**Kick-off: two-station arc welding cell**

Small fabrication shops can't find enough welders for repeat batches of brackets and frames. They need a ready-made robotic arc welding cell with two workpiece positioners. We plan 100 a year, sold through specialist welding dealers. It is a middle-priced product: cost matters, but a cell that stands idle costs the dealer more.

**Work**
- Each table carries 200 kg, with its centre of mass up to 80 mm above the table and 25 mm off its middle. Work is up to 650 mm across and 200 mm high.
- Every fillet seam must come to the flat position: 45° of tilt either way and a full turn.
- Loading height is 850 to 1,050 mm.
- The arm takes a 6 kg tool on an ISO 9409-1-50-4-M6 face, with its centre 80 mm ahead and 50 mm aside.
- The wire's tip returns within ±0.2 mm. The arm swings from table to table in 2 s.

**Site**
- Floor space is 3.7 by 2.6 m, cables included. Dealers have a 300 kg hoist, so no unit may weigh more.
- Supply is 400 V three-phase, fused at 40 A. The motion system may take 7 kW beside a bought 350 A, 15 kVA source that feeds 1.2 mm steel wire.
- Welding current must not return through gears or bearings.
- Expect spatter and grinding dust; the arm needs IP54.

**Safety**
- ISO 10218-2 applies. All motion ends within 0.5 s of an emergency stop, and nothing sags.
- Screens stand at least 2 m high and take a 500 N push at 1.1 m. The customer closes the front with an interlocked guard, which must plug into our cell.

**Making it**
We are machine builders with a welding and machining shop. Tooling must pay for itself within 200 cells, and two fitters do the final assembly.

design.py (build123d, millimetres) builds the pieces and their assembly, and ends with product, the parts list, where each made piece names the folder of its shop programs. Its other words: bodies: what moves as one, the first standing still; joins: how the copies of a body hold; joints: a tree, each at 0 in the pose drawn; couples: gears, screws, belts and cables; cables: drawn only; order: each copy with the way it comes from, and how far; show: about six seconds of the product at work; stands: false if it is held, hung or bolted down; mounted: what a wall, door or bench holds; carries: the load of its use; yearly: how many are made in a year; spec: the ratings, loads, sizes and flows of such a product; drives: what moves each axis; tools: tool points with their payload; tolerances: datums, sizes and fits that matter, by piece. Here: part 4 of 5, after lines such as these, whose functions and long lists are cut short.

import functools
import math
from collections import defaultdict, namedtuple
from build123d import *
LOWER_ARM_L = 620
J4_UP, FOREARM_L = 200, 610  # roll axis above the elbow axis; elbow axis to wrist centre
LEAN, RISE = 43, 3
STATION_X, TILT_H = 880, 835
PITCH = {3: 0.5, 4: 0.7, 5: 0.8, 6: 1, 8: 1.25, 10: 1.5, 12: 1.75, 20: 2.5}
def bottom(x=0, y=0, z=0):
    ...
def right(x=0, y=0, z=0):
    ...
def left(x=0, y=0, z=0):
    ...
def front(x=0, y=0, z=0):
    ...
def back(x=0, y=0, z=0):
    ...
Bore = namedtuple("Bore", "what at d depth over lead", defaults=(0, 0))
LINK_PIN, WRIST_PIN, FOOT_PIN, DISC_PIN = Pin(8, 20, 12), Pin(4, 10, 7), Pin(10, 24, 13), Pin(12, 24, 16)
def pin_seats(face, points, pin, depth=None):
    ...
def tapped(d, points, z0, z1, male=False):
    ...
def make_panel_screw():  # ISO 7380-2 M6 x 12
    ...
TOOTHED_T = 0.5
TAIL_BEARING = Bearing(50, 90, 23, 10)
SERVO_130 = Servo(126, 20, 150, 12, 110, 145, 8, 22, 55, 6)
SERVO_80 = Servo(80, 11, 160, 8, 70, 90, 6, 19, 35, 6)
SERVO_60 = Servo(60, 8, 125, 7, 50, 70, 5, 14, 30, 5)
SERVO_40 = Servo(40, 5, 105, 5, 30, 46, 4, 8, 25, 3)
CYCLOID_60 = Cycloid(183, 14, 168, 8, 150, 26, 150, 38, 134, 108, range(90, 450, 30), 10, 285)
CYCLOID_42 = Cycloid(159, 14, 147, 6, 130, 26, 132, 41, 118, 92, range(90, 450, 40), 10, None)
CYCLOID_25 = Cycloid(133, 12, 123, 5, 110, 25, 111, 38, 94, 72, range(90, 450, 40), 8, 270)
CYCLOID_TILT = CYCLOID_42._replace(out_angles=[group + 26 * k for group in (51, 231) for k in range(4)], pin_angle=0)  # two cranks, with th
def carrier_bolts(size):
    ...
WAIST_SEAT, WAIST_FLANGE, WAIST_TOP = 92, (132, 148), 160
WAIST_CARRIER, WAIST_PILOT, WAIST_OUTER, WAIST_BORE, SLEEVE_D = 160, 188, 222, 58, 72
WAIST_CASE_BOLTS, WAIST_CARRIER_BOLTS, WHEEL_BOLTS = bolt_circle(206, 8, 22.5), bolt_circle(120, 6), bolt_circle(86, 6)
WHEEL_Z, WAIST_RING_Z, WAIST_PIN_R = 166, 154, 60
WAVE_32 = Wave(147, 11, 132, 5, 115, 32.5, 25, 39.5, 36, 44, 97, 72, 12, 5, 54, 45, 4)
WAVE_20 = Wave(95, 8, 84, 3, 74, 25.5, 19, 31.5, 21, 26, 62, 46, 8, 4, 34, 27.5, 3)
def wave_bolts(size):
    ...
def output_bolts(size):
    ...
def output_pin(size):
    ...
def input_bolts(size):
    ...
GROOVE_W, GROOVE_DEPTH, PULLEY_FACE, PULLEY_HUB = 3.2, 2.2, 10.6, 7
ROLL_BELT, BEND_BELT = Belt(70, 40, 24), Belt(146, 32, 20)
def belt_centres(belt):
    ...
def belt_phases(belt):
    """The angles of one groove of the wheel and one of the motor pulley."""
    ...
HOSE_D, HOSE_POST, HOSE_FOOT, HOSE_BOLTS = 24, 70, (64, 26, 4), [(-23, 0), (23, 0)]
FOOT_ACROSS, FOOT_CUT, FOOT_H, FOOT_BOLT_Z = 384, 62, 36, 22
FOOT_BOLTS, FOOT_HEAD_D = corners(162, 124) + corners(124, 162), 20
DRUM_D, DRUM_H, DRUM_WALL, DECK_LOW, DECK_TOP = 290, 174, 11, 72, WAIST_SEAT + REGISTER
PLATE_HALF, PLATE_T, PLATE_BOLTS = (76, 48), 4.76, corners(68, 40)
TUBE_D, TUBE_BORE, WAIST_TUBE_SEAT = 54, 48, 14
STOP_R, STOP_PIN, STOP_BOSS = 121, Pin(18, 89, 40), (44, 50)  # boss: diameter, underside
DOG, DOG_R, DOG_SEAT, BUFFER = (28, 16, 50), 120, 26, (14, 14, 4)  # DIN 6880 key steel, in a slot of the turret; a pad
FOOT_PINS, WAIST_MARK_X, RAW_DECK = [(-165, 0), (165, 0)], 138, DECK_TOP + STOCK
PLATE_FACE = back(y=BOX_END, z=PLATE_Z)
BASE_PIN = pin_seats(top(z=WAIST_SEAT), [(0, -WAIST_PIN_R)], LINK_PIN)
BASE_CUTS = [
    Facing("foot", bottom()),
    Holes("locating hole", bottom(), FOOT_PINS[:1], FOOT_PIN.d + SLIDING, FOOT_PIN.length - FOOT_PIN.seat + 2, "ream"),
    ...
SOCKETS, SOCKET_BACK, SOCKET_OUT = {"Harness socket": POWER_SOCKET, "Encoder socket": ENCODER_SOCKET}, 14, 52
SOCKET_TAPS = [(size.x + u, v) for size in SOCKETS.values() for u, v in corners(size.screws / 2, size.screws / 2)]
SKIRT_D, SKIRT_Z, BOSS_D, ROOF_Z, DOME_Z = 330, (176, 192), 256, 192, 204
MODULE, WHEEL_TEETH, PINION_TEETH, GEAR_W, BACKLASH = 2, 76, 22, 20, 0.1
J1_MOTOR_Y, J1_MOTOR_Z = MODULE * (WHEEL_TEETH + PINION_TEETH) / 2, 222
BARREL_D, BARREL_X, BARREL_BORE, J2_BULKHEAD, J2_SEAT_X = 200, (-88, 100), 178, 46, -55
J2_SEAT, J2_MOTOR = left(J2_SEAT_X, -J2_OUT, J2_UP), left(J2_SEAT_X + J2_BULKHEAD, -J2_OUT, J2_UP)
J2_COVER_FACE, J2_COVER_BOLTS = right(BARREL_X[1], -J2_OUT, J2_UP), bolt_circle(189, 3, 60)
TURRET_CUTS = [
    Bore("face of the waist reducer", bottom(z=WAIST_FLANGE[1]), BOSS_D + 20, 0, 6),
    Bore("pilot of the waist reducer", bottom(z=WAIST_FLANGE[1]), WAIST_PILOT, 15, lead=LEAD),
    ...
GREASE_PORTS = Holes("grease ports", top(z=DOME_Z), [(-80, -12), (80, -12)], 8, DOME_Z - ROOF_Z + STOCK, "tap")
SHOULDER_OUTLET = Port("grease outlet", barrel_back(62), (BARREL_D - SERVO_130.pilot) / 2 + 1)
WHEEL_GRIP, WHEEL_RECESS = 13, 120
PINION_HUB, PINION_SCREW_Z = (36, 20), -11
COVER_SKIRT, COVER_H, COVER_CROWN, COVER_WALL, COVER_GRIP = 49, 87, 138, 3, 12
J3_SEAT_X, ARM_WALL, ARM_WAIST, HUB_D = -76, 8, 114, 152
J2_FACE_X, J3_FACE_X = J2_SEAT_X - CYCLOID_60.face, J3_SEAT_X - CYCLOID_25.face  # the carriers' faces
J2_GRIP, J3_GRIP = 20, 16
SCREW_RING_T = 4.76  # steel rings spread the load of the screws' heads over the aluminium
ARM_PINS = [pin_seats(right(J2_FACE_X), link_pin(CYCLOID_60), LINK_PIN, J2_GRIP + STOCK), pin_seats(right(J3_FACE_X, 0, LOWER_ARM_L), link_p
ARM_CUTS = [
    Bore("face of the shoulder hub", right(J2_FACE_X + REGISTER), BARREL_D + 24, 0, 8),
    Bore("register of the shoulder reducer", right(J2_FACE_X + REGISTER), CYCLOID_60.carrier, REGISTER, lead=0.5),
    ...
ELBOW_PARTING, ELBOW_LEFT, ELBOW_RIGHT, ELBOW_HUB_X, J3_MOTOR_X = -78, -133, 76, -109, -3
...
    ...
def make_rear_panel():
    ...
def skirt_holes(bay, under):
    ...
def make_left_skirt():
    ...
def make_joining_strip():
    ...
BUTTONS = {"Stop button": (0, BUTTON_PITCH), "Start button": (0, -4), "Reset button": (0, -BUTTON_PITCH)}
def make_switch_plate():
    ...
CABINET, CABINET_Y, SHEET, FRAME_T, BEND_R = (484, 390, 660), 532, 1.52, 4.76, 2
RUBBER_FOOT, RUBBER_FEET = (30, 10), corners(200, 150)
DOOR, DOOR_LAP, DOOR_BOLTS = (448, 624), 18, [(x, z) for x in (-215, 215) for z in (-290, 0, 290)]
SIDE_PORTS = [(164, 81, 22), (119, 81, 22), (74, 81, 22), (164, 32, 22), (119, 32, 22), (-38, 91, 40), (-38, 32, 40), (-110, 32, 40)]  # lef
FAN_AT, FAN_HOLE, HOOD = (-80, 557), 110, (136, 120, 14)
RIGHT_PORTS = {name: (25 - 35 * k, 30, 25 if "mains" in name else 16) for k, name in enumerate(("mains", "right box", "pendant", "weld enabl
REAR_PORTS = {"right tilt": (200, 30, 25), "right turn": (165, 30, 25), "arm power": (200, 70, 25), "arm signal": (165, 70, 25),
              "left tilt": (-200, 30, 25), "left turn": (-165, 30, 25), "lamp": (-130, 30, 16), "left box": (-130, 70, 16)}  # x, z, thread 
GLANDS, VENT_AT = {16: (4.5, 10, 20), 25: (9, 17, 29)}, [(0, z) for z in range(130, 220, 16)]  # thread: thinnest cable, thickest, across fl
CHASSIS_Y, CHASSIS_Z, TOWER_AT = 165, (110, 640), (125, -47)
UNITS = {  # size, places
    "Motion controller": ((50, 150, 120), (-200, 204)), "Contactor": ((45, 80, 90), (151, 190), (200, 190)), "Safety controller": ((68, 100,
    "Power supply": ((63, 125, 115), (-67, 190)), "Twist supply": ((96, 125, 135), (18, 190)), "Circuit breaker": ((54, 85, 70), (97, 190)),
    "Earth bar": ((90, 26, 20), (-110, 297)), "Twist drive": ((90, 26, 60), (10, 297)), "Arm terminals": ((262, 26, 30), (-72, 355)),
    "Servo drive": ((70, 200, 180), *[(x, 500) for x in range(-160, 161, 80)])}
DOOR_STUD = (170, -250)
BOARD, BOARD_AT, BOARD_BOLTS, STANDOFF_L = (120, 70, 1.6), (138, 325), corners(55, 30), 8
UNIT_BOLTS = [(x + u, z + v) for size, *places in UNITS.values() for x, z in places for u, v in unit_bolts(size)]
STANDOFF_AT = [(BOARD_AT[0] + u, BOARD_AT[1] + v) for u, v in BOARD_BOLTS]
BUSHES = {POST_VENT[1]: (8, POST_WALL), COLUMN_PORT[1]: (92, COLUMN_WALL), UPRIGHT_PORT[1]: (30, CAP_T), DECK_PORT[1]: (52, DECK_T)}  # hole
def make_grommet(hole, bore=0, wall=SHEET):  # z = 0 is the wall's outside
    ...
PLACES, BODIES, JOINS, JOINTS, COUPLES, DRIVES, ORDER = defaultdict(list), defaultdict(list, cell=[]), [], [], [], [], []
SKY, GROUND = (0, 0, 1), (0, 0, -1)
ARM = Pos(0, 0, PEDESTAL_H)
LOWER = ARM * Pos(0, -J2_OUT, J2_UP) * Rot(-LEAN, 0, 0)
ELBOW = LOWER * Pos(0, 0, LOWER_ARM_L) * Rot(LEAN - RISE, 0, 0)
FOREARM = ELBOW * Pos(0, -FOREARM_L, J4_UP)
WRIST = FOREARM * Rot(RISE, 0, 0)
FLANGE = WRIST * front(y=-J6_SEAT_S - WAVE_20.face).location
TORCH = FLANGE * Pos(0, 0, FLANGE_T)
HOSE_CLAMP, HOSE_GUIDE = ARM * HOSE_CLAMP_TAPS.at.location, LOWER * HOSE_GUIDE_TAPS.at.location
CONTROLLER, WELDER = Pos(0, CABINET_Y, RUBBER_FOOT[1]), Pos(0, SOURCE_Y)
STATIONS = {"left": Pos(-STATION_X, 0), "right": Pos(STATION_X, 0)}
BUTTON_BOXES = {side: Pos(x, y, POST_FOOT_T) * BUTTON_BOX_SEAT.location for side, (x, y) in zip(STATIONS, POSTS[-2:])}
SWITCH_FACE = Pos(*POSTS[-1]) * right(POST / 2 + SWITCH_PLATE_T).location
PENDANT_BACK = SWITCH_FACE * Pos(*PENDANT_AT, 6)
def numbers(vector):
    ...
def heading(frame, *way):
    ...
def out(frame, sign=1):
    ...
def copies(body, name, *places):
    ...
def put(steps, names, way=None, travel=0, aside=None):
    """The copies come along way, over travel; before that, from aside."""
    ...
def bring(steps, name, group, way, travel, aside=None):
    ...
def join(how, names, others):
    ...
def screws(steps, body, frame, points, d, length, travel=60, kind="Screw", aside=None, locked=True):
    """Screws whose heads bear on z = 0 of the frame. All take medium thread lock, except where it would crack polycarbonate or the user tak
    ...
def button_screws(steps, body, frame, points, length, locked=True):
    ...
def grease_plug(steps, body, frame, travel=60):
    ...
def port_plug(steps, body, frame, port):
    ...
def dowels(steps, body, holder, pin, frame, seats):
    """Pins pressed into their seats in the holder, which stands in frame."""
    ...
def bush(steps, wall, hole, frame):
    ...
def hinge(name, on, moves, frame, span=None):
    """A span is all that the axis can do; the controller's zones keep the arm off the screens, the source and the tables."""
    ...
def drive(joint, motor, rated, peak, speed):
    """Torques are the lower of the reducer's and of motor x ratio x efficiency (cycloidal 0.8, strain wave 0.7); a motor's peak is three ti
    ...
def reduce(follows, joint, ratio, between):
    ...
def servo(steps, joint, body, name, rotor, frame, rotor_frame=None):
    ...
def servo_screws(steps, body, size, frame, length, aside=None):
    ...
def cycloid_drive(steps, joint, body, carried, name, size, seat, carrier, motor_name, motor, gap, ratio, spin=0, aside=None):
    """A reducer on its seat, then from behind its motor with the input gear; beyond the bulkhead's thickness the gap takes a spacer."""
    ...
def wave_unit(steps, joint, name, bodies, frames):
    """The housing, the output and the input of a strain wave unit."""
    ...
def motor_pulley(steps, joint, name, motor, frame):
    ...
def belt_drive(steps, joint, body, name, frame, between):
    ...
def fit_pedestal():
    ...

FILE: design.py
def fit_waist():
    steps, unit, foot, group = [], [], [], []
    turret = put(steps, copies("turret", "Turret", ARM))
    join("press", put(steps, copies("turret", "Waist seal", ARM * Pos(0, 0, ROOF_Z)), GROUND, 80), turret)  # its open side and lip face the grease
    port_plug(steps, "turret", ARM, SHOULDER_OUTLET)
    tip = ARM * Pos(0, -DOG_R, WAIST_FLANGE[1] + DOG_SEAT - DOG[2])
    dog = put(steps, copies("turret", "Stop dog", tip), GROUND, 60)
    screws(steps, "turret", tip * bottom().location, [(0, 0)], 6, 60)
    join("glue", dog, put(steps, copies("turret", "Waist buffer", *[tip * side(way * DOG[0] / 2, 0, BUFFER[1] / 2).location for way, side in ((1, right), (-1, left))]), GROUND, 60))
    case, _, sleeve = put(unit, copies("turret", "Waist reducer case", ARM) + copies("cell", "Waist reducer carrier", ARM) + copies("waist input", "Waist reducer sleeve", ARM))
    put(unit, copies("turret", f"O-ring {WAIST_PILOT - O_RING_UNDER}", ARM * Pos(0, 0, WAIST_RING_Z)), SKY, 40)
    wheel = put(unit, copies("waist input", "Waist wheel", ARM * Pos(0, 0, WHEEL_Z)), SKY, 30)
    screws(unit, "waist input", ARM * Pos(0, 0, WHEEL_Z + WHEEL_GRIP), WHEEL_BOLTS, 5, 20)
    bring(steps, "waist reducer", unit, GROUND, 120)
    screws(steps, "turret", ARM * bottom(z=WAIST_FLANGE[0]).location, WAIST_CASE_BOLTS, 10, 30)
    screws(steps, "turret", ARM * GREASE_PORTS.at.location, GREASE_PORTS.points, 8, 10, 300, "Set screw")  # grease plugs
    base = put(foot, copies("cell", "Base", ARM))
    join("press", put(foot, copies("cell", "Waist tube", ARM * Pos(0, 0, WAIST_SEAT - WAIST_TUBE_SEAT)), SKY, 120), base)
    join("press", put(foot, copies("cell", "Stop pin", ARM * Pos(0, STOP_R, RAW_DECK - STOP_PIN.seat)), SKY, 120), base)
    dowels(foot, "cell", base, LINK_PIN, ARM, BASE_PIN)
    face = ARM * PLATE_FACE.location
    put(foot, copies("cell", "Connector plate", face), out(face), 40)
    button_screws(foot, "cell", face * Pos(0, 0, PLATE_T), PLATE_BOLTS, 12)
    for name, size in SOCKETS.items():
        put(foot, copies("cell", name, face * Pos(size.x, 0, PLATE_T)), out(face), 40)
    button_screws(foot, "cell", face * Pos(0, 0, PLATE_T + 3), SOCKET_TAPS, 8)
    bring(steps, "base", foot, GROUND, 160)
    screws(steps, "cell", ARM * bottom(z=DECK_LOW).location, WAIST_CARRIER_BOLTS, 12, 35, 80)
    bring(ORDER, "waist", steps, SKY, 100)
    screws(ORDER, "cell", ARM * Pos(0, 0, FOOT_BOLT_Z), FOOT_BOLTS, 12, 40)
    flange = ARM * bottom(0, J1_MOTOR_Y, J1_MOTOR_Z).location
    motor = servo(group, "waist", "turret", "Arm motor 130", "Rotor 130", flange)
    seat = flange * Pos(0, 0, SERVO_130.reach - GEAR_W)
    pinion = put(group, copies("waist rotor", "Waist pinion", seat), GROUND, 60)
    screws(group, "waist rotor", seat * back(y=SERVO_130.shaft / 2 + 6, z=PINION_SCREW_Z).location, [(0, 0)], 6, 6, kind="Set screw")
    bring(ORDER, "waist motor", group, SKY, 320)
    servo_screws(ORDER, "turret", SERVO_130, flange, 25)
    hinge("waist", "cell", "turret", ARM, (-165, 165))
    hinge("waist input", "turret", "waist input", ARM)
    reduce("waist input", "waist", WAIST_RATIO, [sleeve, case])
    COUPLES.append({"follows": "waist rotor", "drive": "waist input", "ratio": WHEEL_TEETH / PINION_TEETH, "between": pinion + wheel})
    drive("waist", motor, 420, 1200, 175)


def fit_shoulder():
    seat, cover = ARM * J2_SEAT.location, ARM * J2_COVER_FACE.location
    motor = cycloid_drive(ORDER, "shoulder", "turret", "lower arm", "Shoulder reducer", CYCLOID_60, seat, LOWER * left(J2_SEAT_X).location, "Arm motor 130", SERVO_130, J2_BULKHEAD, -SHOULDER_RATIO)
    put(ORDER, copies("turret", "Shoulder cover", cover), out(cover), 120)
    screws(ORDER, "turret", cover * Pos(0, 0, COVER_GRIP), J2_COVER_BOLTS, 5, 20, 90)
    steps, hub = [], LOWER * left(J2_FACE_X - J2_GRIP).location
    arm = put(steps, copies("lower arm", "Lower arm", LOWER))
    for seats in ARM_PINS:
        dowels(steps, "lower arm", arm, LINK_PIN, LOWER, seats)
    bring(ORDER, "lower arm", steps, out(seat), 100)
    put(ORDER, copies("lower arm", "Shoulder ring", hub), out(hub), 130)
    screws(ORDER, "lower arm", hub * Pos(0, 0, SCREW_RING_T), carrier_bolts(CYCLOID_60), 10, 40, 130)
    grease_plug(ORDER, "lower arm", hub, 130)
    hinge("shoulder", "turret", "lower arm", LOWER * right(J2_SEAT_X).location, (LEAN - 75, LEAN + 135))
    drive("shoulder", motor, 550, 1500, 175)


def fit_elbow():
    steps, unit, group = [], [], []
    put(steps, copies("elbow", "Elbow", ELBOW))
    port_plug(steps, "elbow", ELBOW, ELBOW_OUTLET)
    for holes in (ELBOW_SIDE_CLAMPS, ELBOW_REAR_CLAMPS):
        screws(steps, "elbow", ELBOW * holes.at.location, holes.points, 8, 10, kind="Set screw")
    motor = cycloid_drive(steps, "elbow", "elbow", "lower arm", "Elbow reducer", CYCLOID_25, ELBOW * J3_SEAT.location, LOWER * left(J3_SEAT_X, 0, LOWER_ARM_L).location,
                          "Arm motor 80", SERVO_80, J3_MOTOR_X - J3_SEAT_X, ELBOW_RATIO)
    hinge("elbow", "lower arm", "elbow", ELBOW * right(J3_SEAT_X).location, (RISE - LEAN - 170, RISE - LEAN + 83))
    drive("elbow", motor, 240, 612, 185)
    seat, rear, (wheel_phase, pinion_phase) = ELBOW * J4_SEAT.location, ELBOW * back(0, ELBOW_REAR_Y, J4_MOTOR_Z).location, belt_phases(ROLL_BELT)
    belt = ELBOW * Plane((0, ROLL_BELT_Y, J4_UP), (0, 0, -1), (0, 1, 0)).location
    end = belt * Pos(0, 0, -ROLL_TEETH_Z) * Rot(0, 0, wheel_phase)
    wave_unit(unit, "roll", "Roll unit", ("elbow", "forearm", "roll input"), (seat, seat, end * bottom(z=-WAVE_32.end).location))
    wheel = put(unit, copies("roll input", "Roll pulley", end), out(end), 30)
    screws(unit, "roll input", end * Pos(0, 0, ROLL_PULLEY_GRIP), input_bolts(WAVE_32), 4, 25)
    bring(steps, "roll unit", unit, out(seat), 120)
    put(steps, copies("elbow", "Roll cap", seat), out(seat), 50)
    screws(steps, "elbow", seat * Pos(0, 0, ROLL_CAP_GRIP), wave_bolts(WAVE_32), 5, 25)
    pulley = belt * Pos(belt_centres(ROLL_BELT), 0) * Rot(0, 0, pinion_phase) * Rot(180, 0, 0)
    flange = rear * bottom(z=SLIDE_T).location
    motor = servo(group, "roll", "elbow", "Arm motor 60", "Rotor 60", flange, pulley * Pos(0, 0, ROLL_BELT_Y - ELBOW_REAR_Y - SLIDE_T))
    put(group, copies("elbow", "Roll slide", rear), out(flange), 50)
    servo_screws(group, "elbow", SERVO_60, flange, 12)
    pinion = motor_pulley(group, "roll", "Roll motor pulley", SERVO_60, pulley)
    bring(steps, "roll motor", group, out(rear), 200)
    belt_drive(steps, "roll", "elbow", "Roll belt", belt, pinion + wheel)
    screws(steps, "elbow", rear * Pos(0, 0, SLIDE_T), ROLL_SLIDE_BOLTS, 5, 16, 150)
    tube = ELBOW * back(0, ELBOW_REAR_Y, J4_UP).location
    put(steps, copies("elbow", "Roll tube", tube), out(rear), 260)
    button_screws(steps, "elbow", tube * Pos(0, 0, COLLAR_T), ROLL_TUBE_BOLTS, 10)
    put(steps, copies("elbow", "Junction box", ELBOW * back(JUNCTION_AT[0], ELBOW_REAR_Y, JUNCTION_AT[1]).location), out(rear), 180)
    button_screws(steps, "elbow", ELBOW * ELBOW_REAR.offset(3).location, JUNCTION_BOLTS, 10)
    put(steps, copies("elbow", "Elbow cover", ELBOW * right(ELBOW_LEFT - WING_COVER_T).location), (-1, 0, 0), 40)
    button_screws(steps, "elbow", ELBOW * left(ELBOW_LEFT - WING_COVER_T).location, [(-y, z) for y, z in WING_BOLTS], 12)
    bring(ORDER, "elbow", steps, (1, 0, 0), 350)
    hub = LOWER * left(J3_FACE_X - J3_GRIP, 0, LOWER_ARM_L).location
    put(ORDER, copies("lower arm", "Elbow ring", hub), out(hub), 110)
    screws(ORDER, "lower arm", hub * Pos(0, 0, SCREW_RING_T), carrier_bolts(CYCLOID_25), 8, 35, 110)
    grease_plug(ORDER, "lower arm", hub, 110)
    hinge("roll", "elbow", "forearm", seat, (-180, 180))
    drive("roll", motor, 70, 210, 330)


def fit_wrist():
    steps, unit, ahead, wall, seat = [], [], out(FLANGE), WRIST * WRIST_WALL.location, WRIST * J6_SEAT.location
    axis, brake, encoder, stack = (WRIST * front(y=-s).location for s in (0, BRAKE_S, ENCODER_S, STATOR_S))
    wrist = put(steps, copies("wrist", "Wrist", WRIST))
    dowels(steps, "wrist", wrist, WRIST_PIN, WRIST, BEND_PIN)
    join("glue", put(steps, copies("wrist", "Twist encoder", encoder), ahead, 80), wrist)  # retaining compound, as on the motor's two parts
    stator = put(steps, copies("wrist", "Twist stator", stack), ahead, 70)
    join("glue", stator, wrist)
    wave_unit(unit, "twist", "Wrist unit", ("wrist", "flange", "twist rotor"), (seat, seat, seat))
    hub = put(unit, copies("twist rotor", "Rotor hub", axis), out(wall), 30)
    screws(unit, "twist rotor", axis * bottom(z=HUB_END_S).location, input_bolts(WAVE_20), 3, 40)
    rotor = put(unit, copies("twist rotor", "Twist rotor", stack), out(wall), 60)
    join("glue", hub, rotor + put(unit, copies("twist rotor", "Twist encoder ring", encoder), out(wall), 40))
    bring(steps, "twist unit", unit, ahead, 100)
    put(steps, copies("wrist", "Wrist cap", seat), ahead, 40)
    screws(steps, "wrist", seat * Pos(0, 0, WRIST_CAP_GRIP), wave_bolts(WAVE_20), 3, 20)
    holder = []
    plate = put(holder, copies("wrist", "Brake plate", WRIST * front(y=-WRIST_WALL_S).location))
    put(holder, copies("wrist", "Twist brake", brake) + copies("twist rotor", "Twist brake disc", brake), ahead, 30)
    screws(holder, "wrist", wall, BRAKE_BOLTS, 3, 12)
    bring(steps, "twist brake", holder, out(wall), 90)
    screws(steps, "wrist", wall, BRAKE_PLATE_BOLTS, 3, 12, 80)
    bring(ORDER, "wrist", steps, ahead, 150)
    hinge("twist", "wrist", "flange", seat, (-360, 360))
    drive("twist", stator + rotor, 17, 49, 600)
    return wrist, plate


def fit_forearm():
    unit, group, (wheel_phase, pinion_phase) = [], [], belt_phases(BEND_BELT)
    steps = []
    forearm = put(steps, copies("forearm", "Forearm", FOREARM))
    dowels(steps, "forearm", forearm, WRIST_PIN, FOREARM, FOREARM_PIN)
    bring(ORDER, "forearm", steps, heading(FOREARM, 0, -1, 0), 100)
    seat = FOREARM * ROLL_SCREW_FACE.at.location
    put(ORDER, copies("forearm", "Forearm ring", seat), out(seat), 20, heading(FOREARM, 0, 0, -120))
    screws(ORDER, "forearm", seat * Pos(0, 0, FOREARM_RING_T), output_bolts(WAVE_32), 5, 25, 500)
    port = FOREARM * bottom(0, FOREARM_PORT_Y, TUNNEL_R + TUNNEL_WALL - LEAD_BUSH_WALL).location
    join("snap", forearm, put(ORDER, copies("forearm", "Lead bush", port), out(port), 120))
    wrist, plate = fit_wrist()
    seat, floor = FOREARM * right(J5_SEAT_X).location, FOREARM * BEND_FLOOR.location
    belt_x = J5_SEAT_X - WAVE_20.end - sum(BEND_PULLEY_Z) / 2
    belt = FOREARM * Plane((belt_x, 0, 0), (0, J5_MOTOR_Y, J5_MOTOR_Z), (-1, 0, 0)).location
    end = belt * Pos(0, 0, -sum(BEND_PULLEY_Z) / 2) * Rot(0, 0, wheel_phase)
    wave_unit(unit, "bend", "Wrist unit", ("forearm", "wrist", "bend input"), (seat, WRIST * right(J5_SEAT_X).location, end * bottom(z=-WAVE_20.end).location))
    wheel = put(unit, copies("bend input", "Bend pulley", end), out(end), 30)
    screws(unit, "bend input", end * Pos(0, 0, BEND_PULLEY_GRIP), input_bolts(WAVE_20), 3, 8)
    bring(ORDER, "bend unit", unit, out(end), 100)
    screws(ORDER, "forearm", FOREARM * left(J5_SEAT_X).location, wave_bolts(WAVE_20), 3, 16)
    screws(ORDER, "wrist", WRIST * right(-WRIST_SLOT).location, output_bolts(WAVE_20), 4, 16, 130)
    join("glue", put(ORDER, copies("wrist", "Wrist tube", WRIST * WRIST_WALL.location), out(FLANGE, -1), 130, (0, 0, -100)), plate)
    bearing = FOREARM * right(J5_BEARING_X).location
    journal = []
    ring = put(journal, copies("wrist", "Connecting ring", WRIST * right().location))
    _, inner = put(journal, copies("forearm", "Wrist bearing outer ring", bearing) + copies("wrist", "Wrist bearing inner ring", bearing), out(seat, -1), 60)
    bring(ORDER, "wrist bearing", journal, out(seat), 80)
    join("press", ring, wrist + [inner] + put(ORDER, copies("wrist", "Wrist socket", WRIST * right(RING_END_X).location), out(seat), 60))
    put(ORDER, copies("forearm", "Cheek plug", FOREARM * CHEEK_PLUG_SEAT.location), out(seat), 60)
    button_screws(ORDER, "forearm", FOREARM * CHEEK_PLUG_SEAT.offset(3).location, unit_bolts(CHEEK_PLUG), 10)
    pulley = belt * Pos(belt_centres(BEND_BELT), 0) * Rot(0, 0, pinion_phase)
    motor = servo(group, "bend", "forearm", "Arm motor 40", "Rotor 40", floor, pulley * Pos(0, 0, belt_x + FLOOR_X))
    put(group, copies("forearm", "Bend slide", floor * bottom(z=SLIDE_T).location), out(floor), 40)
    servo_screws(group, "forearm", SERVO_40, floor, 10)
    pinion = motor_pulley(group, "bend", "Bend motor pulley", SERVO_40, pulley)
    bring(ORDER, "bend motor", group, out(floor), 170)
    block = FOREARM * left(-FLOOR_X, BLOCK_Y, BLOCK_Z).location
    jack = []
    put(jack, copies("forearm", "Tension block", block))
    screws(jack, "forearm", block * right(BLOCK[0] / 2, 0, JACK_Z).location, [(0, 0)], 4, 20, kind="Set screw")
    bring(ORDER, "tensioner", jack, out(floor), 60)
    screws(ORDER, "forearm", block * Pos(0, 0, BLOCK[2]), BLOCK_BOLTS, 4, 16)
    screws(ORDER, "forearm", floor * Pos(0, 0, SLIDE_T), BEND_SLIDE_BOLTS, 4, 12)
    belt_drive(ORDER, "bend", "forearm", "Bend belt", belt, pinion + wheel)
    put(ORDER, copies("forearm", "Belt cover", FOREARM * right(-CHEEK_X).location), out(floor), 60)
    screws(ORDER, "forearm", FOREARM * left(-CHEEK_X - SIDE_COVER_GRIP).location, [(-y, z) for y, z in SIDE_BOLTS], 4, 12)
    put(ORDER, copies("forearm", "Cable cover", FOREARM * right(CHEEK_X).location), out(seat), 60)
    screws(ORDER, "forearm", FOREARM * right(CHEEK_X + SIDE_COVER_GRIP).location, SIDE_BOLTS, 4, 12)
    hinge("bend", "forearm", "wrist", seat, (-130 - RISE, 130 - RISE))
    drive("bend", motor, 17.9, 52, 360)


def fit_torch():
    steps = []
    flange = put(steps, copies("flange", "Tool flange", FLANGE))
    join("press", put(steps, copies("flange", "Tool pin", FLANGE * Pos(*TOOL_PIN, 1)), out(FLANGE), 40), flange)  # both pins go in while the loose flange lies on an anvil
    dowels(steps, "flange", flange, WRIST_PIN, FLANGE, pin_seats(bottom(*output_pin(WAVE_20)), [(0, 0)], WRIST_PIN))
    bring(ORDER, "tool flange", steps, out(FLANGE), 40)
    screws(ORDER, "flange", FLANGE * Pos(0, 0, FLANGE_GRIP), output_bolts(WAVE_20), 4, 12)
    put(ORDER, copies("flange", "Torch", TORCH), out(FLANGE), 40)
    screws(ORDER, "flange", TORCH * Pos(0, 0, TORCH_GRIP), TOOL_BOLTS, 6, 12)
    rear = ELBOW * ELBOW_REAR.location
    put(ORDER, copies("elbow", "Wire feeder", ELBOW), out(rear), 200)
    screws(ORDER, "elbow", rear * Pos(0, 0, 6), [(-x, z) for x, z in FEEDER_BOLTS], 6, 16, 230)
    for body, name, seat in (("turret", "Hose clamp", HOSE_CLAMP), ("lower arm", "Hose guide", HOSE_GUIDE)):
        put(ORDER, copies(body, name, seat), out(seat), 150, (500, 0, 0))
        screws(ORDER, body, seat * Pos(0, 0, HOSE_FOOT[2]), HOSE_BOLTS, 6, 12, 300)


def fit_positioner(side):
    steps, floor, cradle, table = [], STATIONS[side], f"{side} cradle", f"{side} table"
    axis, rail_x, rail_z = floor * Pos(0, 0, TILT_H), (DECK[0] - RAIL) / 2, RAIL_Z + RAIL / 2
    deck = put(steps, copies("cell", "Deck", floor * Pos(0, 0, RAIL_Z + RAIL)))
    rails = put(steps, copies("cell", "Long rail", *[floor * front(x, DECK[1] / 2, rail_z).location for x in (-rail_x, rail_x)]), GROUND, 100)
    join("weld", deck, rails)
    join("weld", put(steps, copies("cell", "Cross rail", *[floor * right(-CROSS_L / 2, y, rail_z).location for y in CROSS_Y]), GROUND, 100), rails)
    lugs = [floor * Pos(x, y, RAIL_Z - LUG_T) * Rot(0, 0, 0 if x > 0 else 180) * Pos(-LUG_HOLE[0], 0) for x, y in FOOT_AT]
    for lug, (x, _) in zip(put(steps, copies("cell", "Lug", *lugs), GROUND, 50), FOOT_AT):
        join("weld", [lug], [rails[x > 0]])
    ends = [floor * Rot(0, 0, turn) * Pos(0, -UPRIGHT_Y) for turn in (0, 180)]
    uprights = put(steps, copies("cell", "Upright", *[end * Pos(0, 0, DECK_Z) for end in ends]), SKY, 50)
    join("weld", deck, uprights)
    for end, upright, cap in zip(ends, uprights, put(steps, copies("cell", "Upright cap", *[end * Pos(0, 0, UPRIGHT_TOP - CAP_T) for end in ends]), SKY, 50)):
        join("weld", [upright], [cap])
        bush(steps, [cap], UPRIGHT_PORT[1], end * Pos(*CAP_PORT, UPRIGHT_TOP))
    for y in (-DECK_PORT[0], DECK_PORT[0]):
        bush(steps, deck, DECK_PORT[1], floor * bottom(0, y, RAIL_Z + RAIL).location)
    put(steps, copies("cell", "Levelling foot", *[floor * Pos(x, y) for x, y in FOOT_AT]), GROUND, 120)
    put(steps, copies("cell", "Lock nut", *[floor * Pos(x, y, RAIL_Z) for x, y in FOOT_AT]), SKY, 100)
    bring(ORDER, f"{side} frame", steps, SKY, 100)
    sole, seat, rocker = Pos(0, 0, BRACKET_T - SPOT_FACE[1] - BRACKET_DROP), axis * TILT_SEAT.location, []
    put(ORDER, copies("cell", "Shim", *[floor * Rot(0, 0, turn) * Pos(0, 0, UPRIGHT_TOP) for turn in (0, 180)]), SKY, 50)
    put(ORDER, copies("cell", "Tilt bracket", axis), SKY, 50)
    screws(ORDER, "cell", axis * sole, BRACKET_BOLTS, 12, 35, 200)
    port_plug(ORDER, "cell", axis, TILT_OUTLET)
    motor = cycloid_drive(ORDER, f"{side} tilt", "cell", cradle, "Tilt reducer", CYCLOID_TILT, seat, seat, "Tilt motor", SERVO_130, BULKHEAD + SPACER_L, TABLE_RATIO)
    hinge(f"{side} tilt", "cell", cradle, seat, (-65, 65))  # 5 degrees short of the uprights
    drive(f"{side} tilt", motor, 412, 1029, 80)
    body = put(rocker, copies(cradle, "Cradle", axis))
    trunnion = put(rocker, copies(cradle, "Trunnion", axis * back(y=CRADLE_END).location), out(seat), 50)
    dowels(rocker, cradle, body, LINK_PIN, axis, CRADLE_PIN)
    for port in CRADLE_PORTS:
        port_plug(rocker, cradle, axis, port)
    far = axis * Rot(0, 0, 180)
    bearing = far * TILT_SEAT.offset(-TAIL_BEARING.width).location
    _, inner = put(rocker, copies("cell", "Tail bearing outer ring", bearing) + copies(cradle, "Tail bearing inner ring", bearing), out(seat), 80)
    join("press", trunnion, body + [inner])
    bring(ORDER, cradle, rocker, out(seat), 20, (0, 0, 250))
    screws(ORDER, cradle, axis * back(y=CRADLE_FACE + CRADLE_GRIP).location, carrier_bolts(CYCLOID_TILT), 10, 35, 200, aside=(-400, 0, 0))
    put(ORDER, copies("cell", "Tail bracket", far), out(seat), 27, (0, 220, 30))
    screws(ORDER, "cell", far * sole, BRACKET_BOLTS, 12, 35, 200)
    seat = axis * TURN_SEAT.location
    motor = cycloid_drive(ORDER, f"{side} turn", cradle, table, "Turn reducer", CYCLOID_42, seat, seat, "Turn motor", SERVO_130, BULKHEAD, TABLE_RATIO, -90, (-400, 0, 0))
    hinge(f"{side} turn", cradle, table, seat, (-360, 360))
    drive(f"{side} turn", motor, 412, 1029, 100)
    brush, hub = seat * Pos(0, BRUSH_Y), seat * Pos(0, 0, CYCLOID_42.face + INSULATOR_T)
    put(ORDER, copies(cradle, "Brush holder", brush) + copies(cradle, "Brush", brush), SKY, 80)
    screws(ORDER, cradle, brush * Pos(0, 0, 14), BRUSH_BOLTS, 6, 25)
    put(ORDER, copies(table, "Table insulator", hub * Pos(0, 0, -INSULATOR_T)), SKY, 50)
    boss, bolts, collar = [], carrier_bolts(CYCLOID_42), HUB_GRIP + SLEEVE[2]
    dowels(boss, table, put(boss, copies(table, "Table hub", hub)), DISC_PIN, hub, HUB_PINS)
    bring(ORDER, f"{side} hub", boss, SKY, 50)
    put(ORDER, copies(table, "Insulating sleeve", *[hub * Pos(x, y, HUB_GRIP) for x, y in bolts]), SKY, 50)
    put(ORDER, copies(table, "Hub washer", *[hub * Pos(x, y, collar) for x, y in bolts]), SKY, 50)
    screws(ORDER, table, hub * Pos(0, 0, collar + HUB_WASHER[2]), bolts, 10, 30)
    grease_plug(ORDER, table, hub * Pos(0, 0, SPIGOT_TOP))
    put(ORDER, copies(table, "Table disc", axis * Pos(0, 0, DISC_Z)), SKY, 50)
    screws(ORDER, table, axis * Pos(0, 0, DISC_Z + DISC_T), DISC_BOLTS, 8, 25, kind="Countersunk screw")
    screws(ORDER, table, axis * Pos(0, 0, DISC_Z + DISC_T), FIXTURE_HOLES, 12, 12, kind="Set screw", locked=False)

def fit_controller():
    case, steps, middle = [], [], CABINET[2] / 2
    chassis, door = CONTROLLER * front(y=CHASSIS_Y - FRAME_T).location, CONTROLLER * front(0, -CABINET[1] / 2, middle).location
    shell = put(case, copies("cell", "Cabinet shell", CONTROLLER))
    join("weld", shell, put(case, copies("cell", "Chassis plate", chassis * Pos(0, 0, -FRAME_T)), out(door), 400))
    join("weld", shell, put(case, copies("cell", "Cabinet frame", door * Pos(0, 0, -FRAME_T)), out(door), 50))
    floor = put(case, copies("cell", "Cabinet floor", CONTROLLER), GROUND, 50)
    join("weld", shell, floor)
    join("weld", shell, put(case, copies("cell", "Cabinet roof", CONTROLLER * Pos(0, 0, CABINET[2] - FRAME_T)), SKY, 50))
    bring(steps, "cabinet", case, SKY, 100)
    join("glue", floor, put(steps, copies("cell", "Rubber foot", *[CONTROLLER * Pos(x, y) for x, y in RUBBER_FEET]), GROUND, 30))  # self-adhesive
    for name, ((width, _, _), *places) in UNITS.items():
        units, outermost = copies("cell", name, *[chassis * Pos(x, z) for x, z in places]), places[-1][0]
        if abs(outermost) + width / 2 < DOOR[0] / 2 - DOOR_LAP:
            put(steps, units, out(door), 400)
        else:  # in at a slant, behind the frame
            put(steps, units, out(door), 10, (-math.copysign(60, outermost), -400, 0))
    screws(steps, "cell", chassis * Pos(0, 0, 3), UNIT_BOLTS, 4, 8, 400, "Button screw")
    put(steps, copies("cell", "Standoff", *[chassis * Pos(x, z) for x, z in STANDOFF_AT]), out(door), 400)
    put(steps, copies("cell", "Stop board", chassis * Pos(*BOARD_AT, STANDOFF_L)), out(door), 400)
    screws(steps, "cell", chassis * Pos(0, 0, STANDOFF_L + BOARD[2]), STANDOFF_AT, 3, 6, 400)
    near, far, rear = (CONTROLLER * plane.location for plane in (left(-CABINET[0] / 2), right(CABINET[0] / 2), back(y=CABINET[1] / 2)))
    join("snap", shell, put(steps, copies("cell", "Filter fan", near * Pos(-FAN_AT[0], FAN_AT[1])), out(near), 60))
    for hole in sorted({d for _, _, d in SIDE_PORTS}):
        join("snap", shell, put(steps, copies("cell", f"Blind grommet {hole}", *[near * Pos(-y, z) for y, z, d in SIDE_PORTS if d == hole]), out(near), 30))
    for thread in GLANDS:
        put(steps, copies("cell", f"Cable gland {thread}", *[rear * Pos(-x, z) for x, z, d in REAR_PORTS.values() if d == thread]), out(rear), 40)
        for side in (1, -1):
            if nuts := [rear * bottom(-x, z, -SHEET).location for x, z, d in REAR_PORTS.values() if d == thread and side * x > 0]:
                put(steps, copies("cell", f"Gland nut {thread}", *nuts), out(door), 240, (-60 * side, -250, 120))
    for thread in GLANDS:
        holes = [far * Pos(y, z) for y, z, d in RIGHT_PORTS.values() if d == thread]
        put(steps, copies("cell", f"Cable gland {thread}", *holes), out(far), 40)
        steps.append({"put": copies("cell", f"Gland nut {thread}", *[hole * bottom(z=-SHEET).location for hole in holes]), "path": [[-70, 0, 0], [0, 0, 50], [0, -300, 0]]})
    tower = CONTROLLER * Pos(*TOWER_AT, CABINET[2])
    put(steps, copies("cell", "Cabinet tower", tower), SKY, 50)
    button_screws(steps, "cell", tower * Pos(0, 0, 6), TOWER_BOLTS, 10, locked=False)
    leaf, stud = [], door * bottom(*DOOR_STUD, SHEET).location
    join("press", put(leaf, copies("cell", "Cabinet door", door)), put(leaf, copies("cell", "Earth stud", stud), out(door), 30))  # clinched into the sheet
    put(leaf, copies("cell", "Toothed washer", stud * Pos(0, 0, SHEET)), out(stud), 30)
    put(leaf, copies("cell", "Earth nut", stud * Pos(0, 0, SHEET + TOOTHED_T)), out(stud), 30)
    bring(steps, "door", leaf, out(door), 50)
    button_screws(steps, "cell", door * Pos(0, 0, SHEET), DOOR_BOLTS, 6)
    bring(ORDER, "controller", steps, SKY, 2400)
    put(ORDER, copies("cell", "Welding source", WELDER), SKY, 700)


def fit_fence():
    for k, (x, y) in enumerate(POSTS):
        steps, floor = [], Pos(x, y)
        foot = put(steps, copies("cell", "Post foot" if x else "Middle foot", floor))
        post = put(steps, copies("cell", "Post" if y > 0 else "Front post", floor * Pos(0, 0, POST_FOOT_T)), SKY, 50)
        gussets = put(steps, copies("cell", "Gusset", *[floor * Rot(0, 0, turn) * front(POST / 2, GUSSET_T / 2, POST_FOOT_T).location for turn in (0, -90 if x else 90)]), SKY, FENCE_H)
        join("weld", foot, post + gussets)
        join("weld", post, gussets + put(steps, copies("cell", "Post cap" if k else "Tower cap", floor * Pos(0, 0, FENCE_H - POST_CAP_T)), SKY, 30))
        behind = (PANEL_T + FIN[0]) / 2
        fins = [("Side fin", Pos(math.copysign(behind, x), 0, SIDE_Z), 180 if y > 0 else 0)] * (x != 0) + [("Rear fin", Pos(0, behind, REAR_Z), 90 * way) for way in (1, -1) if y > 0 and way * x >= 0]
        for name, shift, turn in fins:
            face = floor * shift * Rot(0, 0, turn) * Pos(0, POST / 2)
            join("weld", post, put(steps, copies("cell", name, face), heading(face, 0, 1, 0), 90))
        if (x, y) == POSTS[-1]:
            join("weld", post, put(steps, copies("cell", "Switch plate", SWITCH_FACE * Pos(0, 0, -SWITCH_PLATE_T)), out(SWITCH_FACE), 50))
        if not k or y < 0:
            bush(steps, post, POST_VENT[1], floor * back(0, POST / 2, POST_FOOT_T + POST_VENT[0]).location)
        bring(ORDER, f"post {k + 1}", steps, SKY, 100)
    for x in (-FENCE_HALF / 2, FENCE_HALF / 2):
        face = Plane((x, FENCE_REAR + PANEL_T / 2, REAR_Z + REAR_PANEL[0] / 2), (0, 0, 1), (0, -1, 0)).location
        put(ORDER, copies("cell", "Rear panel", face), out(face), 100)
        put(ORDER, copies("cell", "Panel screw", *[face * Pos(u, v, PANEL_T) for u, v in REAR_PANEL_HOLES]), out(face), 80)
    for side, way, inward in (("left", -1, right), ("right", 1, left)):
        faces, steps = [inward(way * (FENCE_HALF + PANEL_T / 2), (FENCE_FRONT + FENCE_REAR) / 2, SIDE_Z + (k + 0.5) * BAND).location for k in range(3)], []
        below = put(steps, copies("cell", "Side panel", faces[0]))
        for name, face in zip(("Viewing panel", "Side panel"), faces[1:]):
            strip = put(steps, copies("cell", "Joining strip", face * Pos(0, -BAND / 2)), SKY, 50)
            above = put(steps, copies("cell", name, face), SKY, 50)
            join("glue", strip, below + above)
            below = above
        bring(ORDER, f"{side} screen", steps, out(faces[0]), 100)
        put(ORDER, copies("cell", "Panel screw", *[face * Pos(u, v, PANEL_T) for face in faces for u, v in SIDE_PANEL_HOLES]), out(faces[0]), 80)
    outside, centre = PANEL_T / 2 + FIN[0], (FENCE_FRONT + FENCE_REAR) / 2
    over = Pos(0, 0, SCREEN_SKIRT_T) * Rot(0, 180, 0)  # the left rear skirt is the right one turned over
    for name, plane, turn, bay, under in (("Left skirt", left(-FENCE_HALF - outside, centre), Pos(), SIDE_BAY, SIDE_Z), ("Right skirt", right(FENCE_HALF + outside, centre), Pos(), SIDE_BAY, SIDE_Z),
                                          ("Rear skirt", back(-FENCE_HALF / 2, FENCE_REAR + outside), over, REAR_BAY, REAR_Z), ("Rear skirt", back(FENCE_HALF / 2, FENCE_REAR + outside), Pos(), REAR_BAY, REAR_Z)):
        seat = plane.location
        put(ORDER, copies("cell", name, seat * turn), out(seat), 100)
        put(ORDER, copies("cell", "Panel screw", *[seat * Pos(u, v, SCREEN_SKIRT_T) for u, v in skirt_holes(bay, under)]), out(seat), 80)
    tower = Pos(*POSTS[0], FENCE_H)
    put(ORDER, copies("cell", "Fence tower", tower), SKY, 50)
    button_screws(ORDER, "cell", tower * Pos(0, 0, 6), TOWER_BOLTS, 10, locked=False)


def fit_controls():
    for seat in BUTTON_BOXES.values():
        put(ORDER, copies("cell", "Button box", seat), out(seat), 50)
        button_screws(ORDER, "cell", seat * Pos(0, 0, 3), unit_bolts(BUTTON_BOX), 8)
        for name, (x, y) in BUTTONS.items():
            put(ORDER, copies("cell", name, seat * Pos(x, y, BUTTON_BOX[2])), out(seat), 70)
    switch, holder, way = SWITCH_FACE * Pos(*SWITCH_AT), SWITCH_FACE * Pos(*PENDANT_AT), out(SWITCH_FACE)
    put(ORDER, copies("cell", "Main switch", switch), way, 50)
    button_screws(ORDER, "cell", switch * Pos(0, 0, 3), unit_bolts(SWITCH_BOX), 8)
    pocket, steps = put(ORDER, copies("cell", "Pendant holder", holder), way, 50), []
    button_screws(ORDER, "cell", holder * Pos(0, 0, 3), HOLDER_BOLTS, 8)
    join("rests", put(steps, copies("cell", "Teach pendant", PENDANT_BACK)), pocket)
    put(steps, copies("cell", "Stop button", PENDANT_BACK * Pos(*PENDANT_STOP, PENDANT[2])), way, 70)
    bring(ORDER, "pendant", steps, SKY, 62, (200, 0, 0))


WAIST_RATIO, SHOULDER_RATIO, ELBOW_RATIO, TABLE_RATIO, WAVE_RATIO, O_RING_UNDER = 32.5, 145, 126, 164, 50, 3.5
fit_fence()
fit_controls()
fit_pedestal()
fit_controller()
fit_waist()
fit_shoulder()
fit_elbow()
fit_forearm()
fit_torch()
fit_positioner("left")
fit_positioner("right")

# ---------------------------------------------------------------- what the pieces are
RED, BLACK, ORANGE, GREY, LIGHT, POST_GREY, DARK = "#c41e24 paint", "#15161a paint", "#f09a45 paint", "#8d9096 paint", "#d9dce1 paint", "#3a4140 paint", "#23262b paint"
STEEL, SHEET_STEEL, GEAR_STEEL, IRON, DUCTILE, CAST_ALU, BAR_ALU = "mild steel S235", "steel DC01", "case-hardening steel 16MnCr5", "cast iron", "ductile iron", "aluminium A356", "aluminium 6061-T6"
MADE = [
    (STEEL, BLACK, ["Pedestal foot", "Pedestal column", "Pedestal top"]),
    (IRON, BLACK, ["Base"]),
    (DUCTILE, RED, ["Turret"]),
    (CAST_ALU, RED, ["Lower arm", "Elbow", "Forearm", "Wrist"]),  # the foundry delivers them in temper T6
    (BAR_ALU, RED, ["Roll cap", "Wrist cap"]),
    (BAR_ALU, DARK, ["Elbow cover", "Belt cover", "Cable cover"]),
    (BAR_ALU, "aluminium", ["Roll pulley", "Bend pulley", "Roll tube", "Wrist tube"]),
    (BAR_ALU, GREY, ["Motor spacer"]),
    ("PA12", "#15161a plastic", ["Shoulder cover"]),
    (GEAR_STEEL, "steel", ["Waist wheel", "Waist pinion"]),
    ("steel C45", "blackened steel", ["Waist tube", "Rotor hub", "Connecting ring", "Tool flange", "Trunnion", "Table hub", "Stop dog"]),
    ("alloy steel 42CrMo4", "blackened steel", ["Stop pin"]),  # quenched and tempered, as sold
    ("phenolic laminate", "#7a4a22 plastic", ["Table insulator"]),
    (STEEL, "zinc steel", ["Roll slide", "Bend slide", "Tension block", "Connector plate", "Shoulder ring", "Elbow ring", "Brake plate"]),
    (STEEL, ORANGE, ["Deck", "Long rail", "Cross rail", "Lug", "Upright", "Upright cap"]),
    (IRON, ORANGE, ["Tilt bracket"]),
    (IRON, GREY, ["Tail bracket"]),
    (DUCTILE, GREY, ["Cradle"]),
    (STEEL, "blackened steel", ["Table disc", "Forearm ring"]),
    (SHEET_STEEL, LIGHT, ["Cabinet shell", "Cabinet door"]),
    (STEEL, LIGHT, ["Chassis plate", "Cabinet frame", "Cabinet floor", "Cabinet roof"]),
    (SHEET_STEEL, "zinc steel", ["Shim"]),
    (STEEL, POST_GREY, ["Post", "Front post", "Post foot", "Middle foot", "Switch plate", "Gusset", "Post cap", "Tower cap", "Side fin", "Rear fin", "Left skirt", "Right skirt", "Rear skirt"]),
    ("PC", "#4f7df5 plastic", ["Rear panel", "Side panel"]),  # a grade that filters the arc's light
    ("FR4", "green plastic", ["Stop board"]),
]
PIECES = {name: {"folder": name.lower().replace(" ", "_"), "material": material, "finish": finish} for material, finish, names in MADE for name in names}
PIECES["Viewing panel"] = {**PIECES["Side panel"], "finish": "#3a3c4c plastic"}


def buy(sold_as, material, finish, **parts):
    """The pieces of one bought unit: name=grams, or name=(grams, threads)."""
    for name, grams in parts.items():
        grams, *threads = grams if isinstance(grams, tuple) else (grams,)
        PIECES[name.replace("_", " ")] = {"bought": sold_as, "material": material, "finish": finish, "grams": grams, **({"threads": threads[0]} if threads else {})}


def centre_thread(motor):
    return tapped(6, [(0, 0)], motor.reach, motor.reach - 18)


def carrier_threads(size):
    return tapped(size.out_bolt, carrier_bolts(size), size.face, size.face - 18)


def output_threads(size):
    return tapped(size.out_bolt, output_bolts(size), size.face, size.face - 2.5 * size.out_bolt)


def input_threads(size):
    return tapped(size.in_bolt, input_bolts(size), -size.end, -size.depth - 0.2)


def hub_thread(motor):
    z = -PULLEY_FACE / 2 - 1 - PULLEY_HUB / 2
    return [{"male": False, "d": 4, "pitch": PITCH[4], "from": [0, motor.shaft / 2 + 6, z], "to": [0, motor.shaft / 2, z]}]


def servo_name(frame, watts, newton_metres):
    brake = {130: 8, 80: 3.2, 60: 1.5, 40: 0.4}[frame]
    return f"AC servo motor {frame} frame, {watts} W, {newton_metres} N m, 5000 rpm, with shaft seal, 24 V brake of {brake} N m and self-powered multi-turn absolute encoder"


buy(servo_name(130, 1500, 4.8), "steel", BLACK, Arm_motor_130=5900)
buy(servo_name(130, 1500, 4.8), "steel", "#f2f2f2 paint", Tilt_motor=5900)
buy(servo_name(130, 1500, 4.8), "steel", GREY, Turn_motor=5900)
buy(servo_name(130, 1500, 4.8), "steel", "steel", Rotor_130=(1600, centre_thread(SERVO_130)))
buy(servo_name(80, 750, 2.4), "steel", "#2b2d33 paint", Arm_motor_80=2400, Rotor_80=(600, centre_thread(SERVO_80)))
buy(servo_name(60, 400, 1.27), "steel", "#2b2d33 paint", Arm_motor_60=1400, Rotor_60=300)
buy(servo_name(40, 100, 0.32), "steel", "#2b2d33 paint", Arm_motor_40=600, Rotor_40=100)
buy("frameless servo motor 60 x 10, 48 V, 0.5 N m, peak 1.4 N m", "steel", "steel", Twist_stator=140, Twist_rotor=54)
buy("ring brake 52 mm, 24 V, spring applied, 0.6 N m", "steel", "steel", Twist_brake=(120, tapped(3, BRAKE_BOLTS, 0, 8)), Twist_brake_disc=8)
buy("hollow multi-turn absolute ring encoder, 19 bit, 5 V", "FR4", "green plastic", Twist_encoder=10, Twist_encoder_ring=10)
buy("hollow cycloidal reducer size 50, 32.5:1, 490 N m, with its angular contact bearings", "steel", "steel", Waist_reducer_case=7500,
    Waist_reducer_carrier=(6000, tapped(12, WAIST_CARRIER_BOLTS, WAIST_SEAT, WAIST_SEAT + 20)), Waist_reducer_sleeve=(1100, tapped(5, WHEEL_BOLTS, WHEEL_Z, WHEEL_Z - 10)))
buy("cycloidal reducer size 60, 145:1, 600 N m, with its angular contact bearings", "steel", "steel", Shoulder_reducer_case=4800, Shoulder_reducer_carrier=(3600, carrier_threads(CYCLOID_60)), Shoulder_reducer_input_gear=400)
buy("cycloidal reducer size 25, 126:1, 245 N m, with its angular contact bearings", "steel", "steel", Elbow_reducer_case=2000, Elbow_reducer_carrier=(1400, carrier_threads(CYCLOID_25)), Elbow_reducer_input_gear=400)
buy("cycloidal reducer size 42, 164:1, 412 N m, with its angular contact bearings, two cranks, long input", "steel", "steel", Tilt_reducer_case=2100, Tilt_reducer_carrier=(3200, carrier_threads(CYCLOID_TILT)), Tilt_reducer_input_gear=500,
    Tilt_bearing_outer_ring=150, Tilt_bearing_inner_ring=150)
buy("cycloidal reducer size 42, 164:1, 412 N m, with its angular contact bearings", "steel", "steel", Turn_reducer_case=3400, Turn_reducer_carrier=(2500, carrier_threads(CYCLOID_42)), Turn_reducer_input_gear=400)
buy("hollow strain wave reducer size 32, 50:1, with crossed roller bearing", "steel", "steel", Roll_unit_housing=3060, Roll_unit_output=(900, output_threads(WAVE_32)), Roll_unit_input=(400, input_threads(WAVE_32)))
buy("hollow strain wave reducer size 20, 50:1, with crossed roller bearing", "steel", "steel", Wrist_unit_housing=938, Wrist_unit_output=(276, output_threads(WAVE_20)), Wrist_unit_input=(120, input_threads(WAVE_20)))
buy("timing pulley HTD 5M, 24 teeth, 9 mm belt, bore 14, keyway", "aluminium", "aluminium", Roll_motor_pulley=(40, hub_thread(SERVO_60)))
buy("timing pulley HTD 5M, 20 teeth, 9 mm belt, bore 8, keyway", "aluminium", "aluminium", Bend_motor_pulley=(28, hub_thread(SERVO_40)))
buy("timing belt HTD 5M, 9 wide, 350 long", "rubber CR", "black rubber", Roll_belt=12)
buy("timing belt HTD 5M, 9 wide, 730 long", "rubber CR", "black rubber", Bend_belt=25)
buy("sealed ball bearing 6812, 60 x 78 x 10", "steel", "steel", Wrist_bearing_outer_ring=50, Wrist_bearing_inner_ring=55)
buy("sealed self-aligning ball bearing 2210, 50 x 90 x 23", "steel", "steel", Tail_bearing_outer_ring=280, Tail_bearing_inner_ring=290)
buy("radial shaft seal DIN 3760 A 54 x 70 x 8", "rubber NBR", "black rubber", Waist_seal=18)
buy("buffer pad 14 x 14 x 4, polyurethane", "TPU", "black rubber", Waist_buffer=1)
buy("flanged insulating sleeve for M10, glass epoxy", "FR4", "#b9c27a plastic", Insulating_sleeve=1.6)
buy("polycarbonate H section for 6 mm sheet, cut to length", "PC", "clear", Joining_strip=120)
buy("flanged button screw ISO 7380-2 M6 x 12, with nylon patch", "steel", "blackened steel", Panel_screw=(4.5, tapped(6, [(0, 0)], 0, -12, True)))
buy("flange socket with keyed plug MIL-DTL-5015 28-21, 37 poles, 13 A, 500 V", "aluminium", "black plastic", Harness_socket=210)
buy("flange socket with keyed plug MIL-DTL-5015 24-28, 24 poles", "aluminium", "black plastic", Encoder_socket=150)
buy("junction box with keyed plugs, 4 motor leads, 20 A", "PA6", "black plastic", Junction_box=90)
buy("hybrid socket with angled keyed plug, 3 x 20 A and 8 signal poles, in a ribbed push-in cup of 46", "PA6", "black plastic", Wrist_socket=35)
buy("hybrid coupler with keyed plug and strain reliefs, 3 x 20 A and 8 signal poles", "PA6", "black plastic", Cheek_plug=25)
buy("split strain relief bush for a 22 mm hole in a 9 mm wall, for cables of 5 and 8", "rubber EPDM", "black rubber", Lead_bush=6)
buy("air-cooled MIG welding torch 350 A, with insulated mount and rotary cable socket", "copper", "#4a4e57 paint", Torch=1100)
buy("four-roll wire feeder 24 V, 0.8 to 1.2 mm, on an insulated foot", "steel", DARK, Wire_feeder=3500)
buy("dress pack holder on a 70 mm post, with hinged, rubber-lined clamp for a 24 mm hose", "PA6-GF30", "black plastic", Hose_clamp=60)
buy("dress pack holder on a 70 mm post, with hinged, swivelling slide ring of 40", "PA6-GF30", "black plastic", Hose_guide=55)
buy("MIG welding source 400 V, 15 kVA, 350 A, with its fuses, two-channel enable input, gas valve and wire spool", "steel", ORANGE, Welding_source=50000)
buy("levelling foot 114 with M20 stud and anchor hole", "steel", "chrome", Levelling_foot=(900, tapped(20, [(0, 0)], LEVEL_STUD, LEVEL_H + 14, True)))
buy("weld return brush 400 A, copper-graphite, in its sprung and insulated holder", "brass", GREY, Brush_holder=480, Brush=220)
buy("two-axis servo drive 400 V, 2 x 1.5 kW, with 24 V control supply, safe torque off, safe stop 1, safe speed and position monitoring, and safe brake outputs with varistors", "aluminium", "#2b2d33 plastic", Servo_drive=2200)
buy("motion controller, ten axes, 24 V, EtherCAT", "steel", "#2b2d33 paint", Motion_controller=900)
buy("safety controller 24 V, PL e, with pulse-tested inputs, monitored reset, feedback loop, safe bus and delayed relay outputs", "PA6", "#e8c51c plastic", Safety_controller=420)
buy("control power supply 480 W: 400 V to 24 V 20 A, 30 A for 5 s, enclosed, with fuses", "aluminium", "aluminium", Power_supply=1200)
buy("power supply 960 W: 400 V to 48 V 20 A, enclosed, with fuses", "aluminium", "aluminium", Twist_supply=2400)
buy("contactor 50 A, 3 poles, 24 V coil, with mirror contact", "PA6", "#d9dce1 plastic", Contactor=450)
buy("circuit breaker C16, 3 poles", "PA6", "#d9dce1 plastic", Circuit_breaker=350)
buy("earth bar, 8 terminals", "brass", "brass", Earth_bar=90)
buy("terminal block, 72 poles, 5 mm pitch, 24 A", "PA6", "#8d9096 plastic", Arm_terminals=350)
buy("servo amplifier 48 V, 8 A, peak 20 A, with 24 V control supply, shunt regulator, safe torque off and brake output", "aluminium", "#2b2d33 plastic", Twist_drive=200)
buy("filter fan 24 V 6 W, with hood", "ABS", "#d9dce1 plastic", Filter_fan=350)
SWITCH_THREAD = {"d": 22, "pitch": 1.5, "from": [0, 0, 0]}
buy("mushroom emergency stop, two channels, M22", "PA6", "#c41e24 plastic", Stop_button=(60, [{**SWITCH_THREAD, "male": True, "to": [0, 0, -13]}]))
buy("push button, lit 24 V, M22", "PA6", "#2f9e44 plastic", Start_button=(35, [{**SWITCH_THREAD, "male": True, "to": [0, 0, -13]}]))
buy("push button, lit 24 V, blue, M22", "PA6", "#1c5fd0 plastic", Reset_button=(35, [{**SWITCH_THREAD, "male": True, "to": [0, 0, -13]}]))


def button_threads(points, z):
    return [{**SWITCH_THREAD, "male": False, "from": [x, y, z], "to": [x, y, z - 16]} for x, y in points]


buy("push button box for three M22 operators, with terminals and M12 socket", "PA6", "#e8c51c plastic", Button_box=(220, button_threads(BUTTONS.values(), BUTTON_BOX[2])))
buy("teach pendant 24 V, 8 inch, with mode key and three-position enabling switch", "PA6", "#2b2d33 plastic", Teach_pendant=(1200, button_threads([PENDANT_STOP], PENDANT[2])))
buy("wall holder for the teach pendant", "PA6", "black plastic", Pendant_holder=250)
buy("enclosed main switch 3 poles, 63 A, lockable, with earth terminal and two cable glands", "PA6", "#d9dce1 plastic", Main_switch=650)
for d, (least, most, _) in GLANDS.items():
    buy(f"cable gland M{d} x 1.5 with strain relief, for {least} to {most} mm", "PA6", "black plastic", **{f"Cable_gland_{d}": (d - 8, [{**SWITCH_THREAD, "d": d, "male": True, "to": [0, 0, -9]}])})
    buy(f"fixing ring M{d} x 1.5", "PA6", "black plastic", **{f"Gland_nut_{d}": (d / 5, [{**SWITCH_THREAD, "d": d, "male": False, "to": [0, 0, 6]}])})
buy("toothed lock washer DIN 6798 A 4.3", "steel", "zinc steel", Toothed_washer=0.1)
buy("signal tower 24 V, four lamps, on a pole", "PC", "#f2f2f2 plastic", Cabinet_tower=420)
buy("signal lamp 24 V, on a swivel foot", "PC", "#e4e4e4 plastic", Fence_tower=300)
buy("hexagon standoff M3 x 8, male and female", "brass", "brass", Standoff=(2, tapped(3, [(0, 0)], STANDOFF_L, 1.5) + tapped(3, [(0, 0)], 0, -6, True)))
for hole in {d for _, _, d in SIDE_PORTS}:
    buy(f"blind grommet for a {hole} mm hole", "rubber EPDM", "black rubber", **{f"Blind_grommet_{hole}": hole / 5})
for hole, (bore, wall) in BUSHES.items():
    buy(f"rubber cable bush for a {hole} mm hole in a {wall} mm wall, bore {bore}", "rubber EPDM", "black rubber", **{f"Cable_bush_{hole}": hole / 5})
STANDARDS = {"Screw": "ISO4762", "Button screw": "ISO7380", "Countersunk screw": "ISO10642", "Set screw": "ISO4026"}
for name in PLACES:
    kind, _, size = name.split(",")[0].rpartition(" ")
    if kind in STANDARDS:
        PIECES[name] = {"bought": f"{STANDARDS[kind]} {size}", "finish": "blackened steel"}
    elif kind == "Dowel pin":
        PIECES[name] = {"bought": f"ISO2338 {size}"}
    elif kind == "O-ring":
        PIECES[name] = {"bought": f"ORING {size}x2"}
PIECES.update({"Earth stud": {"bought": "STUD M4x12"}, "Earth nut": {"bought": "ISO4032 M4"}, "Tool pin": {"bought": "ISO2338 6x14"}, "Lock nut": {"bought": "ISO4032 M20"},
               "Hub washer": {"bought": "ISO7089 M10"}, "Rubber foot": {"bought": "FOOT 30x10"}})
PIECES["Lug"]["threads"] = tapped(20, [LUG_HOLE], 0, LUG_T)


def seats(cuts):
    """H7 on the pilots, registers and seats among a casting's bores."""
    bores = [cut for cut in cuts if isinstance(cut, Bore) and cut.what.startswith(("pilot", "register", "seat"))]
    return {"general": "ISO 2768-mK", "features": [{"at": numbers(cut.at.offset(-cut.depth / 2).origin), "d": cut.d, "size": "H7", "ra": 1.6} for cut in bores]}


def faced(face, other, within):
    """Two faces that are milled parallel; the first is the datum."""
    return {"general": "ISO 2768-mK", "datums": [list(face)], "features": [{"at": list(other), "place": within, "ra": 1.6}]}


TOLERANCES = {"Base": seats(BASE_CUTS), "Turret": seats(TURRET_CUTS), "Lower arm": seats(ARM_CUTS), "Elbow": seats(ELBOW_CUTS), "Forearm": seats(FOREARM_CUTS), "Wrist": seats(WRIST_CUTS),
              "Tilt bracket": seats(TILT_BRACKET_CUTS), "Tail bracket": seats(TAIL_BRACKET_CUTS), "Cradle": seats(CRADLE_CUTS),
              "Table disc": faced((0, BRUSH_Y, 0), (0, BRUSH_Y, DISC_T), 0.1)}


def placed(name, piece):
    return [place * piece for place in PLACES[name]]


if __name__ == "__main__":
    assembly = Compound(children=[
        *placed("Post foot", make_post_foot()),  # Post foot
        *placed("Post", make_post()),  # Post
        *placed("Middle foot", make_middle_foot()),  # Middle foot
        *placed("Front post", make_front_post()),  # Front post
        *placed("Switch plate", make_switch_plate()),  # Switch plate
        *placed("Gusset", make_gusset()),  # Gusset
        *placed("Tower cap", make_tower_cap()),  # Tower cap
        *placed("Side fin", make_side_fin()),  # Side fin
        *placed("Rear fin", make_rear_fin()),  # Rear fin
        *placed("Cable bush 14", make_grommet(14, *BUSHES[14])),  # Cable bush 14
        *placed("Post cap", make_post_cap()),  # Post cap
        *placed("Rear panel", make_rear_panel()),  # Rear panel
        *placed("Panel screw", make_panel_screw()),  # Panel screw
        *placed("Side panel", make_side_panel()),  # Side panel
        *placed("Viewing panel", make_side_panel()),  # Viewing panel
        *placed("Joining strip", make_joining_strip()),  # Joining strip
        *placed("Left skirt", make_left_skirt()),  # Left skirt
